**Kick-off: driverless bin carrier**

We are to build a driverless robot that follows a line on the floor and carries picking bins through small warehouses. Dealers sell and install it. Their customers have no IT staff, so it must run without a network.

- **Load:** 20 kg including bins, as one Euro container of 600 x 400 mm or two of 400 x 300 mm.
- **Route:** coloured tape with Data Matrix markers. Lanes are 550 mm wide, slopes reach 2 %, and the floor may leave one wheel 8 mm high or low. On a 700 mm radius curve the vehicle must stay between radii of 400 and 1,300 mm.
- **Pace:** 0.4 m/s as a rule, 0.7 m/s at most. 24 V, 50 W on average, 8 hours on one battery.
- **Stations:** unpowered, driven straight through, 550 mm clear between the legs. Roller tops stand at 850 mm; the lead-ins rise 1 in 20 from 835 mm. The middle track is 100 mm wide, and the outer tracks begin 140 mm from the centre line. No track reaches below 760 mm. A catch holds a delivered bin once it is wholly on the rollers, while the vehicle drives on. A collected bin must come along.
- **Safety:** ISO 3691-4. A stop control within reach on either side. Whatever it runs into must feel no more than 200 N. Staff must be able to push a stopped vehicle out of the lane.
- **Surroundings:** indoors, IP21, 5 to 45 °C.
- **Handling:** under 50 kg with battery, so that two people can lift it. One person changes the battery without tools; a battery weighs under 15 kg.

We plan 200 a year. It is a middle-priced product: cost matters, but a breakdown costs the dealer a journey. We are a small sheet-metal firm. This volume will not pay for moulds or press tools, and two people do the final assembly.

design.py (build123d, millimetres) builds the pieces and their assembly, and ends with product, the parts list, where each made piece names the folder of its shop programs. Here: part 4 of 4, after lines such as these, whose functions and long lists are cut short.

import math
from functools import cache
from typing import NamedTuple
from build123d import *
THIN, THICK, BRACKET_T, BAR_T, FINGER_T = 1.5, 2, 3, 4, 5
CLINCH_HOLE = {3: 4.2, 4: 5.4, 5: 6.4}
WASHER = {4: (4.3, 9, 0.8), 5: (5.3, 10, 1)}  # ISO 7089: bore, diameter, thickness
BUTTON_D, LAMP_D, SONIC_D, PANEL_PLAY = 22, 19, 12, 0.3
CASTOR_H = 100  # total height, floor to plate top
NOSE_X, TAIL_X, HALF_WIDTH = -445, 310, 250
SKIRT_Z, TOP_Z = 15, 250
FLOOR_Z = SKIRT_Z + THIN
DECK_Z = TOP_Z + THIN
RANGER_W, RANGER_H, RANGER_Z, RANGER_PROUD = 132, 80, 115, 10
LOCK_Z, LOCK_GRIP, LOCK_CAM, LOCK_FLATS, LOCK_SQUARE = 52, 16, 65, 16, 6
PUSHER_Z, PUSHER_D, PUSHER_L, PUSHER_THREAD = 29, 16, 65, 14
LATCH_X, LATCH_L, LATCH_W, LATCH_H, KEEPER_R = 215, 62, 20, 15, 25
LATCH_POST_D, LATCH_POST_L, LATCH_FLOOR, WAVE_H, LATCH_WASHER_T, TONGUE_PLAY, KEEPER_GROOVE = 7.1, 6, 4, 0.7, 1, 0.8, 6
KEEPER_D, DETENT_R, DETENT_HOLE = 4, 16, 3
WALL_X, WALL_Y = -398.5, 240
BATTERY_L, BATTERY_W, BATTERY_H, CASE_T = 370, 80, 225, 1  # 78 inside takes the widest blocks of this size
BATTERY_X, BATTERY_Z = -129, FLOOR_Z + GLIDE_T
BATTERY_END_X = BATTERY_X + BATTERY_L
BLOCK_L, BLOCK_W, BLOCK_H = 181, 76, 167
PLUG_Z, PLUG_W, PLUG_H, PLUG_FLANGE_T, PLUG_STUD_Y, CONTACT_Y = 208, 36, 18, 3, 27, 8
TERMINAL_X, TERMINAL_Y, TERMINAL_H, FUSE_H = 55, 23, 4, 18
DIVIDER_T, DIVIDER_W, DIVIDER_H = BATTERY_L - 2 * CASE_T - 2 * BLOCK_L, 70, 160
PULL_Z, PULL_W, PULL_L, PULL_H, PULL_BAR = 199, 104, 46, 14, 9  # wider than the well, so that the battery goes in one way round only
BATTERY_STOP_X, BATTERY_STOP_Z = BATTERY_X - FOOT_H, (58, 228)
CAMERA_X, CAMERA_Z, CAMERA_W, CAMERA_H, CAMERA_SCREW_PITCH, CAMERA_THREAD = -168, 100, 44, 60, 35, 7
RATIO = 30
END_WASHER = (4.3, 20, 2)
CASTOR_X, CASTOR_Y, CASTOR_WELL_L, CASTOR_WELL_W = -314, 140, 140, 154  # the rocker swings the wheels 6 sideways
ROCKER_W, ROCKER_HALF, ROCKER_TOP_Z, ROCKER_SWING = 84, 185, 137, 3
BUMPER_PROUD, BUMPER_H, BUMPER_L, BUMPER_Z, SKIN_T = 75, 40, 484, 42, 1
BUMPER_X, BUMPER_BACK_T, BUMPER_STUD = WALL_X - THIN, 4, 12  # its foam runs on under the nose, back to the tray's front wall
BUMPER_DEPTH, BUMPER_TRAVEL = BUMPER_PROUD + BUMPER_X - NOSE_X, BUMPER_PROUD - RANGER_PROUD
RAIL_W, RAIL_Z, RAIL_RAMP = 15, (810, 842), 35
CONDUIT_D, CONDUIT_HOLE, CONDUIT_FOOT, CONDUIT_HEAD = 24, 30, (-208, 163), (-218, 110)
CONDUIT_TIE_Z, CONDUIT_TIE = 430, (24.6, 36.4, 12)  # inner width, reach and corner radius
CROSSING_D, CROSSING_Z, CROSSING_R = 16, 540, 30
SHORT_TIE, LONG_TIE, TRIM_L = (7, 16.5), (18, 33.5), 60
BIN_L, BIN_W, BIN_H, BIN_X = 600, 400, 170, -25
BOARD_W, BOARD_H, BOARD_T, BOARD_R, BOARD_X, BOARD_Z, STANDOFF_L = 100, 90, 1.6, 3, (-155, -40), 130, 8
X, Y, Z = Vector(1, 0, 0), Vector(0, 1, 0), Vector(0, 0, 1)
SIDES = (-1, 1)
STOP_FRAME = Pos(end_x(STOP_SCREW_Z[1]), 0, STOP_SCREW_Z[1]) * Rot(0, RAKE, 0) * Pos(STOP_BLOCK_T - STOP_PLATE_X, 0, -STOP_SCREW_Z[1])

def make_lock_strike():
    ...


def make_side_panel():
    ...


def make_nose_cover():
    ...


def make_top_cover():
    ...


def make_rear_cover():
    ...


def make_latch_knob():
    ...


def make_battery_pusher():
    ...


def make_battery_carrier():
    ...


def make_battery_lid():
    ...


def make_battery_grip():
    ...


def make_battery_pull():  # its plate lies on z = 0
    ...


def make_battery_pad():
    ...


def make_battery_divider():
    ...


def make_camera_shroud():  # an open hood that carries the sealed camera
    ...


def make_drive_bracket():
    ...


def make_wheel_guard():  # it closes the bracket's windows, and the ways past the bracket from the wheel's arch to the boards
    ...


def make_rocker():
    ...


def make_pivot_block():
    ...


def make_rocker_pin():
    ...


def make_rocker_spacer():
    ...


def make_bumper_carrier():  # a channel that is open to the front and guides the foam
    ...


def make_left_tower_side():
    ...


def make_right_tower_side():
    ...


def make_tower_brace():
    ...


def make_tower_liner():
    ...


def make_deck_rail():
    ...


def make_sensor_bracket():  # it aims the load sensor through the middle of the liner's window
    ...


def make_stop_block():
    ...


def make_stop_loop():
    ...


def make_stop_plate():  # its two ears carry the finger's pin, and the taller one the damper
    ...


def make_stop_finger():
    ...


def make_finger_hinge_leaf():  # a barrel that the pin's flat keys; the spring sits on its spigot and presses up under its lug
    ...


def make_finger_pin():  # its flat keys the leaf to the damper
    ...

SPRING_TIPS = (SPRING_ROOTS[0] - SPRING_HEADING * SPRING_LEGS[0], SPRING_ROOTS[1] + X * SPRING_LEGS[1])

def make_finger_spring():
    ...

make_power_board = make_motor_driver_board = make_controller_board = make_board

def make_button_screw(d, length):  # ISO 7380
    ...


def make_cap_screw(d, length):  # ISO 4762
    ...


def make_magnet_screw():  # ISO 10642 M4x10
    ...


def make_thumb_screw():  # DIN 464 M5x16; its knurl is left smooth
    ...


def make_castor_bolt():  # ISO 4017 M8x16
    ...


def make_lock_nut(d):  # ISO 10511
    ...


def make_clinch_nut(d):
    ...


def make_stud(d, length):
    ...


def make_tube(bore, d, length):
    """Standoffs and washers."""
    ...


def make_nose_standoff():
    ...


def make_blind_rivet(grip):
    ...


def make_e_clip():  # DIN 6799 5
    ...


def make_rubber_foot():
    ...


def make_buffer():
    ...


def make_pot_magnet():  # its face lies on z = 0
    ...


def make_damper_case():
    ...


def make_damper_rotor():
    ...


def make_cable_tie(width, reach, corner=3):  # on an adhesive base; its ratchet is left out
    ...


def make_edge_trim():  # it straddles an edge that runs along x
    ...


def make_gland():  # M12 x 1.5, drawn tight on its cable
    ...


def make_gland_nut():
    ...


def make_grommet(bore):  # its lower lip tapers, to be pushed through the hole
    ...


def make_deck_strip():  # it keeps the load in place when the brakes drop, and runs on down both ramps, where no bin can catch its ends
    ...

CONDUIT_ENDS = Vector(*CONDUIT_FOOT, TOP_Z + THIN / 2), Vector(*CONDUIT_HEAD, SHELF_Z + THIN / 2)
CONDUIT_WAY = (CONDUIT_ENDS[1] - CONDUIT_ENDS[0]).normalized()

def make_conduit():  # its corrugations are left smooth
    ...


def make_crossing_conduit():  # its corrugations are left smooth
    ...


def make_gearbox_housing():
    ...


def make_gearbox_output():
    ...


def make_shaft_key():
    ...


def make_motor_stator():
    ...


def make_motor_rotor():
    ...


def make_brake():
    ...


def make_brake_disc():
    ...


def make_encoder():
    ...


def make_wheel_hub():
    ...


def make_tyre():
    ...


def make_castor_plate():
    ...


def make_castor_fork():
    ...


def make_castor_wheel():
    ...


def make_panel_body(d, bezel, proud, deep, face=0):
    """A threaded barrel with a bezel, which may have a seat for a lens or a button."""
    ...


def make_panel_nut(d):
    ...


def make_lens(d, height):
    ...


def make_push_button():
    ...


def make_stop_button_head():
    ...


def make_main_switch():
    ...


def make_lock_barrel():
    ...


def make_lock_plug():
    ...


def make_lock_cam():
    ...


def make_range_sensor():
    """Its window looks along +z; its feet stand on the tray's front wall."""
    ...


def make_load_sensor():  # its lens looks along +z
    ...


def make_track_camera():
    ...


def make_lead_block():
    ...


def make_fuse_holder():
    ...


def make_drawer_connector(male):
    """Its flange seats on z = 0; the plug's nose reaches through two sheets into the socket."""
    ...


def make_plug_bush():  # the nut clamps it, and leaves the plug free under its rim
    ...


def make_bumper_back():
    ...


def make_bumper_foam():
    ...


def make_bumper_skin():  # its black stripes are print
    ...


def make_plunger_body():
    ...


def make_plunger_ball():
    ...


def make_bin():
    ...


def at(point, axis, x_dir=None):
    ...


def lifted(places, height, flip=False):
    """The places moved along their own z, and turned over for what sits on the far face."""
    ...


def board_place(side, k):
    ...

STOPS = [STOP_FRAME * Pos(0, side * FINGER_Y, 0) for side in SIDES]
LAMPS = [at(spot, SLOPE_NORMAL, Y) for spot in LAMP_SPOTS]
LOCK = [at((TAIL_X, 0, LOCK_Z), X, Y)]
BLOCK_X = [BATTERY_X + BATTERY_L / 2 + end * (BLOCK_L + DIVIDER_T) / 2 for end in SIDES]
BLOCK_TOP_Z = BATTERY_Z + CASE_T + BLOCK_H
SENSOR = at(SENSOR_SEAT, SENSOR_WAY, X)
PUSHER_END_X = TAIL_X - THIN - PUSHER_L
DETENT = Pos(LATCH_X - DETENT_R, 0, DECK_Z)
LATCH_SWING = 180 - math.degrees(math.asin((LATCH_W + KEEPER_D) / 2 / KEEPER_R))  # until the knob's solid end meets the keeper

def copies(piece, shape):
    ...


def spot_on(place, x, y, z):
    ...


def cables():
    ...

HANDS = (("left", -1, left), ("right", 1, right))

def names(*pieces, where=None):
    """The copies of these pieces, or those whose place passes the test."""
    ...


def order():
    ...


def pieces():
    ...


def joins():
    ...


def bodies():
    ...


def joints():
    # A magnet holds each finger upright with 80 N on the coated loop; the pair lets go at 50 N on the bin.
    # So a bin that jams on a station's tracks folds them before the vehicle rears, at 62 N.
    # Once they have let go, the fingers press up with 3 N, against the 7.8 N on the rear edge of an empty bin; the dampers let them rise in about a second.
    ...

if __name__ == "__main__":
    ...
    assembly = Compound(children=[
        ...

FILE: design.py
        *copies("Well rivet", make_blind_rivet(THIN + THICK)),  # Well rivet
        *copies("Plate rivet", make_blind_rivet(THIN + THICK)),  # Plate rivet
        *copies("Web rivet", make_blind_rivet(2 * THICK)),  # Web rivet
        *copies("Bracket rivet", make_blind_rivet(2 * THICK)),  # Bracket rivet
        *copies("Tie rivet", make_blind_rivet(THIN + THICK)),  # Tie rivet
        *copies("Panel clinch nut", make_clinch_nut(5)),  # Panel clinch nut
        *copies("Rim clinch nut", make_clinch_nut(5)),  # Rim clinch nut
        *copies("Side panel", make_side_panel()),  # Side panel
        *copies("Panel screw", make_button_screw(5, 6)),  # Panel screw
        *copies("Cheek screw", make_button_screw(4, 6)),  # Cheek screw
        *copies("Cheek clinch nut", make_clinch_nut(4)),  # Cheek clinch nut
        Location() * make_nose_cover(),  # Nose cover-1
        *copies("Nose clinch nut", make_clinch_nut(5)),  # Nose clinch nut
        *copies("Nose top screw", make_button_screw(5, 6)),  # Nose top screw
        *copies("Nose standoff", make_nose_standoff()),  # Nose standoff
        *copies("Nose screw", make_button_screw(4, 10)),  # Nose screw
        *copies("Standoff screw", make_button_screw(4, 10)),  # Standoff screw
        Location() * make_top_cover(),  # Top cover-1
        *copies("Grommet", make_grommet(CONDUIT_D)),  # Grommet
        *copies("Crossing grommet", make_grommet(CROSSING_D)),  # Crossing grommet
        *copies("Conduit tie", make_cable_tie(*CONDUIT_TIE)),  # Conduit tie
        *copies("Short cable tie", make_cable_tie(*SHORT_TIE)),  # Short cable tie
        *copies("Long cable tie", make_cable_tie(*LONG_TIE)),  # Long cable tie
        *copies("Edge trim", make_edge_trim()),  # Edge trim
        *copies("Cable gland", make_gland()),  # Cable gland
        *copies("Cable gland nut", make_gland_nut()),  # Cable gland nut
        Location() * make_rear_cover(),  # Rear cover-1
        Pos(LATCH_X, 0, TOP_Z) * make_tube(4, LATCH_POST_D, LATCH_POST_L),  # Latch post-1
        Pos(LATCH_X, 0, DECK_Z) * make_latch_knob(),  # Latch knob-1
        DETENT * make_plunger_body(),  # Latch plunger-1
        DETENT * make_plunger_ball(),  # Latch plunger ball-1
        Pos(LATCH_X, 0, TOP_Z + LATCH_POST_L - WAVE_H) * make_tube(7.4, 11.5, WAVE_H),  # Latch wave washer-1
        Pos(LATCH_X, 0, TOP_Z + LATCH_POST_L) * make_tube(4.3, 12, LATCH_WASHER_T),  # Latch washer-1
        Pos(LATCH_X, 0, TOP_Z + LATCH_POST_L + LATCH_WASHER_T) * make_button_screw(4, 6),  # Latch screw-1
        Pos(LATCH_X + KEEPER_R, 0, TOP_Z - TONGUE_PLAY - THIN) * make_stud(KEEPER_D, 8),  # Keeper stud-1
        LOCK[0] * make_lock_barrel(),  # Lock barrel-1
        LOCK[0] * make_lock_plug(),  # Lock plug-1
        LOCK[0] * make_lock_cam(),  # Lock cam-1
        lifted(LOCK, -LOCK_GRIP - 2, True)[0] * make_button_screw(4, 6),  # Lock cam screw-1
        Location() * make_lock_strike(),  # Lock strike-1
        *copies("Strike clinch nut", make_clinch_nut(4)),  # Strike clinch nut
        *copies("Strike washer", make_tube(*WASHER[4])),  # Strike washer
        *copies("Strike screw", make_button_screw(4, 8)),  # Strike screw
        lifted(LOCK, -THIN, True)[0] * make_panel_nut(LAMP_D),  # Lock nut-1
        at((TAIL_X - THIN, 0, PUSHER_Z), -X) * make_battery_pusher(),  # Battery pusher-1
        at((TAIL_X, 0, PUSHER_Z), X) * make_button_screw(5, 12),  # Pusher screw-1

        at((PUSHER_END_X, 0, PUSHER_Z), X) * make_rubber_foot(),  # Pusher foot-1
        *copies("Drive bracket", make_drive_bracket()),  # Drive bracket
        *copies("Wheel guard", make_wheel_guard()),  # Wheel guard
        *copies("Bracket clinch nut", make_clinch_nut(5)),  # Bracket clinch nut
        *copies("Drive bolt", make_button_screw(6, 16)),  # Drive bolt
        *copies("Drive nut", make_lock_nut(6)),  # Drive nut
        *copies("Gearbox housing", make_gearbox_housing()),  # Gearbox housing
        *copies("Gearbox output", make_gearbox_output()),  # Gearbox output
        *copies("Motor stator", make_motor_stator()),  # Motor stator
        *copies("Motor rotor", make_motor_rotor()),  # Motor rotor
        *copies("Motor brake", make_brake()),  # Motor brake
        *copies("Brake disc", make_brake_disc()),  # Brake disc
        *copies("Motor encoder", make_encoder()),  # Motor encoder
        *copies("Shaft key", make_shaft_key()),  # Shaft key
        *copies("Gearbox screw", make_cap_screw(5, 12)),  # Gearbox screw
        *copies("Wheel hub", make_wheel_hub()),  # Wheel hub
        *copies("Tyre", make_tyre()),  # Tyre
        *copies("Wheel washer", make_tube(*END_WASHER)),  # Wheel washer
        *copies("Wheel screw", make_cap_screw(4, 12)),  # Wheel screw
        Location() * make_rocker(),  # Rocker-1
        Pos(CASTOR_X, 0, CASTOR_H + THICK) * make_pivot_block(),  # Pivot block-1
        *copies("Pivot screw", make_cap_screw(5, 40)),  # Pivot screw
        *copies("Pivot washer", make_tube(*WASHER[5])),  # Pivot washer
        *copies("Pivot nut", make_lock_nut(5)),  # Pivot nut
        *copies("Rocker pin", make_rocker_pin()),  # Rocker pin
        *copies("Rocker spacer", make_rocker_spacer()),  # Rocker spacer
        *copies("Pin screw", make_button_screw(6, 16)),  # Pin screw
        *copies("Castor plate", make_castor_plate()),  # Castor plate
        *copies("Castor fork", make_castor_fork()),  # Castor fork
        *copies("Castor wheel", make_castor_wheel()),  # Castor wheel
        *copies("Castor bolt", make_castor_bolt()),  # Castor bolt
        *copies("Castor nut", make_lock_nut(8)),  # Castor nut
        Pos(BUMPER_X, 0, BUMPER_Z) * make_bumper_foam(),  # Bumper foam-1
        Pos(NOSE_X, 0, BUMPER_Z) * make_bumper_skin(),  # Bumper skin-1
        at((BUMPER_X, 0, BUMPER_Z), X, Z) * make_bumper_back(),  # Bumper back-1
        Location() * make_bumper_carrier(),  # Bumper carrier-1
        *copies("Bumper nut", make_lock_nut(5)),  # Bumper nut
        Location() * make_battery_carrier(),  # Battery carrier-1
        Location() * make_battery_lid(),  # Battery lid-1
        *copies("Lid screw", make_button_screw(4, 8)),  # Lid screw
        *copies("Lid clinch nut", make_clinch_nut(4)),  # Lid clinch nut
        at((BATTERY_X + BATTERY_L / 2, 0, BATTERY_Z + BATTERY_H - CASE_T), -Z, X) * make_battery_grip(),  # Battery grip-1
        *copies("Grip screw", make_button_screw(5, 16)),  # Grip screw
        *copies("Grip washer", make_tube(*WASHER[5])),  # Grip washer
        *copies("Grip nut", make_lock_nut(5)),  # Grip nut
        at((BATTERY_END_X, 0, PULL_Z), X, Y) * make_battery_pull(),  # Battery pull-1
        *copies("Battery screw", make_thumb_screw()),  # Battery screw
        *copies("Pull stud", make_stud(4, 12)),  # Pull stud
        *copies("Pull washer", make_tube(*WASHER[4])),  # Pull washer
        *copies("Pull nut", make_lock_nut(4)),  # Pull nut
        *copies("Lead block", make_lead_block()),  # Lead block
        *copies("Battery pad", make_battery_pad()),  # Battery pad
        at((BLOCK_X[0] + BLOCK_L / 2, 0, BATTERY_Z + CASE_T + DIVIDER_H / 2), X, Z) * make_battery_divider(),  # Battery divider-1
        Pos(BLOCK_X[0], TERMINAL_Y, BLOCK_TOP_Z) * make_fuse_holder(),  # Battery fuse-1
        at((BATTERY_X + CASE_T, 0, PLUG_Z), X, -Y) * make_drawer_connector(False),  # Battery socket-1
        *copies("Socket stud", make_stud(4, 12)),  # Socket stud
        *copies("Socket nut", make_lock_nut(4)),  # Socket nut
        at((BATTERY_STOP_X - THICK, 0, PLUG_Z), -X, Y) * make_drawer_connector(True),  # Battery plug-1
        *copies("Plug bush", make_plug_bush()),  # Plug bush
        *copies("Bracket stud", make_stud(4, 15)),  # Bracket stud
        *copies("Bracket nut", make_lock_nut(4)),  # Bracket nut
        Pos(CAMERA_X, 0, CAMERA_Z) * make_track_camera(),  # Track camera-1
        Pos(CAMERA_X, 0, FLOOR_Z) * make_camera_shroud(),  # Camera shroud-1
        *copies("Camera screw", make_button_screw(3, 8)),  # Camera screw
        *copies("Shroud screw", make_button_screw(4, 16)),  # Shroud screw
        *copies("Shroud washer", make_tube(*WASHER[4])),  # Shroud washer
        *copies("Shroud nut", make_lock_nut(4)),  # Shroud nut
        board_place(-1, 0) * make_power_board(),  # Power board-1
        board_place(1, 0) * make_controller_board(),  # Controller board-1
        *copies("Motor driver board", make_motor_driver_board()),  # Motor driver board
        *copies("Board standoff", make_tube(3, CLINCH_HOLE[3], STANDOFF_L)),  # Board standoff
        *copies("Board screw", make_button_screw(3, 8)),  # Board screw
        *copies("Main switch", make_main_switch()),  # Main switch
        *copies("Main switch nut", make_panel_nut(BUTTON_D)),  # Main switch nut
        *copies("Service port", make_panel_body(SONIC_D, 17, 8, 16, 9)),  # Service port
        *copies("Service port nut", make_panel_nut(SONIC_D)),  # Service port nut
        at((WALL_X, 0, RANGER_Z), -X, -Y) * make_range_sensor(),  # Range sensor-1
        *copies("Range sensor screw", make_button_screw(4, 10)),  # Range sensor screw
        *copies("Corner sensor", make_panel_body(SONIC_D, 15, 1.5, 28)),  # Corner sensor
        *copies("Corner sensor nut", make_panel_nut(SONIC_D)),  # Corner sensor nut
        *copies("Lamp", make_panel_body(LAMP_D, 24, 2, 25, 15)),  # Lamp
        *copies("Lamp nut", make_panel_nut(LAMP_D)),  # Lamp nut
        LAMPS[0] * make_lens(15, 4),  # Red lens-1
        *copies("Amber lens", make_lens(15, 4)),  # Amber lens
        LAMPS[3] * make_lens(15, 4),  # Green lens-1
        Location() * make_left_tower_side(),  # Left tower side-1
        Location() * make_right_tower_side(),  # Right tower side-1
        *copies("Tower brace", make_tower_brace()),  # Tower brace
        *copies("Tower liner", make_tower_liner()),  # Tower liner
        *copies("Brace rivet", make_blind_rivet(2 * THICK)),  # Brace rivet
        *copies("Liner screw", make_button_screw(4, 6)),  # Liner screw
        *copies("Liner clinch nut", make_clinch_nut(4)),  # Liner clinch nut
        *copies("Tower screw", make_button_screw(5, 12)),  # Tower screw
        *copies("Deck rail", make_deck_rail()),  # Deck rail
        *copies("Deck strip", make_deck_strip()),  # Deck strip
        *copies("Rail bolt", make_button_screw(4, 25)),  # Rail bolt
        *copies("Rail nut", make_lock_nut(4)),  # Rail nut
        at(CONDUIT_ENDS[0], CONDUIT_WAY) * make_conduit(),  # Conduit-1
        Location() * make_crossing_conduit(),  # Crossing conduit-1
        *copies("Stop button", make_panel_body(BUTTON_D, 32, 11, 23, 18)),  # Stop button
        *copies("Stop button head", make_stop_button_head()),  # Stop button head
        *copies("Stop button nut", make_panel_nut(BUTTON_D)),  # Stop button nut
        *copies("Push button", make_push_button()),  # Push button
        *copies("Push button nut", make_panel_nut(BUTTON_D)),  # Push button nut
        *copies("Blanking plug", make_panel_body(BUTTON_D, 26, 3, 9)),  # Blanking plug
        *copies("Blanking plug nut", make_panel_nut(BUTTON_D)),  # Blanking plug nut
        Location() * make_sensor_bracket(),  # Sensor bracket-1
        *copies("Sensor clinch nut", make_clinch_nut(4)),  # Sensor clinch nut
        SENSOR * make_load_sensor(),  # Load sensor-1
        *copies("Load sensor nut", make_panel_nut(SONIC_D)),  # Load sensor nut
        *copies("Load sensor screw", make_button_screw(4, 8)),  # Load sensor screw
        *copies("Stop block", make_stop_block()),  # Stop block
        STOP_FRAME * make_stop_loop(),  # Stop loop-1
        *copies("Stop plate", make_stop_plate()),  # Stop plate
        *copies("Stop screw", make_button_screw(4, 35)),  # Stop screw
        *copies("Horn clinch nut", make_clinch_nut(4)),  # Horn clinch nut
        *copies("Finger pin", make_finger_pin()),  # Finger pin
        *copies("Pin clip", make_e_clip()),  # Pin clip
        *copies("Finger spring", make_finger_spring()),  # Finger spring
        *copies("Finger hinge leaf", make_finger_hinge_leaf()),  # Finger hinge leaf
        *copies("Leaf screw", make_button_screw(4, 25)),  # Leaf screw
        *copies("Leaf washer", make_tube(*WASHER[4])),  # Leaf washer
        *copies("Stop finger", make_stop_finger()),  # Stop finger
        *copies("Finger buffer", make_buffer()),  # Finger buffer
        *copies("Finger nut", make_lock_nut(4)),  # Finger nut
        *copies("Finger magnet", make_pot_magnet()),  # Finger magnet
        *copies("Magnet screw", make_magnet_screw()),  # Magnet screw
        *copies("Finger damper", make_damper_case()),  # Finger damper
        *copies("Damper rotor", make_damper_rotor()),  # Damper rotor
        *copies("Damper screw", make_button_screw(4, 16)),  # Damper screw
        *copies("Damper nut", make_lock_nut(4)),  # Damper nut
        Pos(BIN_X, 0, RAIL_Z[1]) * make_bin(),  # Bin-1
    ])

    SIDE_COPIES = [(hand, k) for (hand, _, _), k in zip(HANDS, (1, 2))]
    product = {
        "name": "Driverless bin carrier (line-following warehouse mobile robot)",
        "yearly": 200,
        "pieces": pieces(),
        "bodies": bodies(),
        "joins": joins(),
        "joints": joints(),
        "stops": [*[{"joint": "latch", "at": angle, "between": ["Latch knob-1", "Keeper stud-1"]} for angle in (0, LATCH_SWING)],
                  *[{"joint": "rocker", "at": way * ROCKER_SWING, "between": ["Rocker-1", "Rocker pin-2"]} for way in SIDES],
                  *[{"joint": f"{hand} finger", "at": 0, "between": [f"Finger magnet-{k}", "Stop loop-1"]} for hand, k in SIDE_COPIES],
                  *[{"joint": f"{hand} finger", "at": 90, "between": [f"Stop finger-{k}", "Stop loop-1"]} for hand, k in SIDE_COPIES]],
        "couples": [{"follows": f"{hand} rotor", "drive": f"{hand} wheel", "ratio": RATIO, "between": [f"Motor rotor-{k}", f"Gearbox output-{k}"], "unit": True} for hand, k in SIDE_COPIES],
        "followers": [{"joint": "detent", "between": ["Latch plunger ball-1", "Top cover-1"], "toward": -1}],
        # The bumper's rubber skin crumples in the carrier as the foam is pushed in.
        "bends": [["Bumper foam-1", "Bumper skin-1"], ["Bumper skin-1", "Bumper carrier-1"], ["Bumper skin-1", "Chassis tray-1"]],
        "springs": [{"copy": f"Finger spring-{k}", "from": ["frame", list(spot_on(stop, *SPRING_TIPS[0]))], "to": [f"{hand} finger", list(spot_on(stop, *SPRING_TIPS[1]))]}
                    for (hand, k), stop in zip(SIDE_COPIES, STOPS)],
        # 0.16 N m at 3000 rpm, through 30:1 at 80 %; the driver allows twice the rated current.
        # The controller ramps at 0.5 m/s2, which with 20 kg on a slope of 2 % asks 2.1 N m of each wheel.
        # At stations it holds each wheel to 2.3 N m, so that a held bin can't rear the vehicle. It holds 0.4 m/s until sensors see what the bumper misses.
        "drives": [{"joint": f"{hand} wheel", "by": [f"Motor stator-{k}", f"Motor rotor-{k}"], "rated": 3.8, "peak": 7.5, "speed": 600, "brake": True} for hand, k in SIDE_COPIES],
        "rolls": {"along": [-1, 0, 0], "wheels": [[f"{hand} wheel", f"Tyre-{k}"] for hand, k in SIDE_COPIES] + [[f"{hand} castor wheel", f"Castor wheel-{k}"] for hand, k in SIDE_COPIES]},
        "tools": [{"on": "Bin-1", "at": [BIN_X, 0, RAIL_Z[1] + 3], "payload_kg": 20}],
        "carries": [{"on": names("Deck rail"), "newtons": 200}],
        # Rails
        #   Battery, 24 V, 20 Ah, 12 A at peak: two 12 V blocks in series, 20 A fuse, drawer plug, main switch, 2.5 mm2 to the power board.
        #     The main switch is for service. The upper push button switches on; the controller holds the supply, and lets go after a long press or under 22 V.
        #   Drive rails, 24 V, 5.6 A each at peak: 15 A fuse, 10 ohm of precharge that two MOSFETs then bridge, then for each drive
        #     a contact of each of two force-guided relays, a 6 A fuse of its own, and 1.5 mm2 to its driver.
        #   Sensor rail, 24 V, 1.4 A with the brakes: 3 A fuse and the supply's MOSFET on the power board, logic cable to the controller, bus cables on to the drivers.
        #   Logic rails, 5 V, 0.1 A each: a converter on the controller and one on each driver, fed from the sensor rail.
        # Each motor, 5.6 A at peak: three half bridges on its driver, phase cable; its Hall sensors and encoder: inputs of that driver, a cable each.
        # Each brake, 24 V, 0.3 A: its own contacts of both relays and its own wire in the driver's cable, so a rolling motor can't hold it open.
        #   With the vehicle switched off, the lower push button feeds the brakes alone from the battery, and the vehicle can be pushed. Its way leads through a break contact
        #   of each force-guided relay and of a relay that the sensor rail holds open. The controller reads the button, and does not drive while it is closed.
        # Stop: two normally closed loops, each through both stop buttons, a chain of the bumper and a contact of the range sensor to one relay's coil.
        #   Loop A carries 24 V and loop B leads to ground, so a short between them blows the 3 A fuse; the controller reads both, and does not restart if one alone has opened.
        #   Neither relay closes unless both have dropped. After a stop button or the bumper, the upper push button must reset them.
        # Track camera: RS-485 port of the controller. Warning field, corner and load sensors: its 24 V inputs. Lamps: its outputs. There is no fan.
        "cables": cables(),
        "order": order(),
        "show": [{"move": {"roll": 700}, "seconds": 2.5, "steady": True},
                 {"move": {"bumper": BUMPER_TRAVEL}, "seconds": 0.4}, {"move": {"bumper": 0}, "seconds": 0.4},
                 {"move": {"left finger": 75, "right finger": 75}, "seconds": 0.6}, {"move": {"left finger": 0, "right finger": 0}, "seconds": 0.5},
                 {"move": {"roll": 0, "left castor fork": 180, "right castor fork": -180}, "seconds": 2}],
        "spec": {"size": [830, 500, 921], "grams": 42000, "volts": 24, "watts": 50, "run_hours": 8, "ip": 21, "celsius": [5, 45],
                 "loads": [{"on": "Bumper skin-1", "newtons": 50, "way": [1, 0, 0]}]},
    }
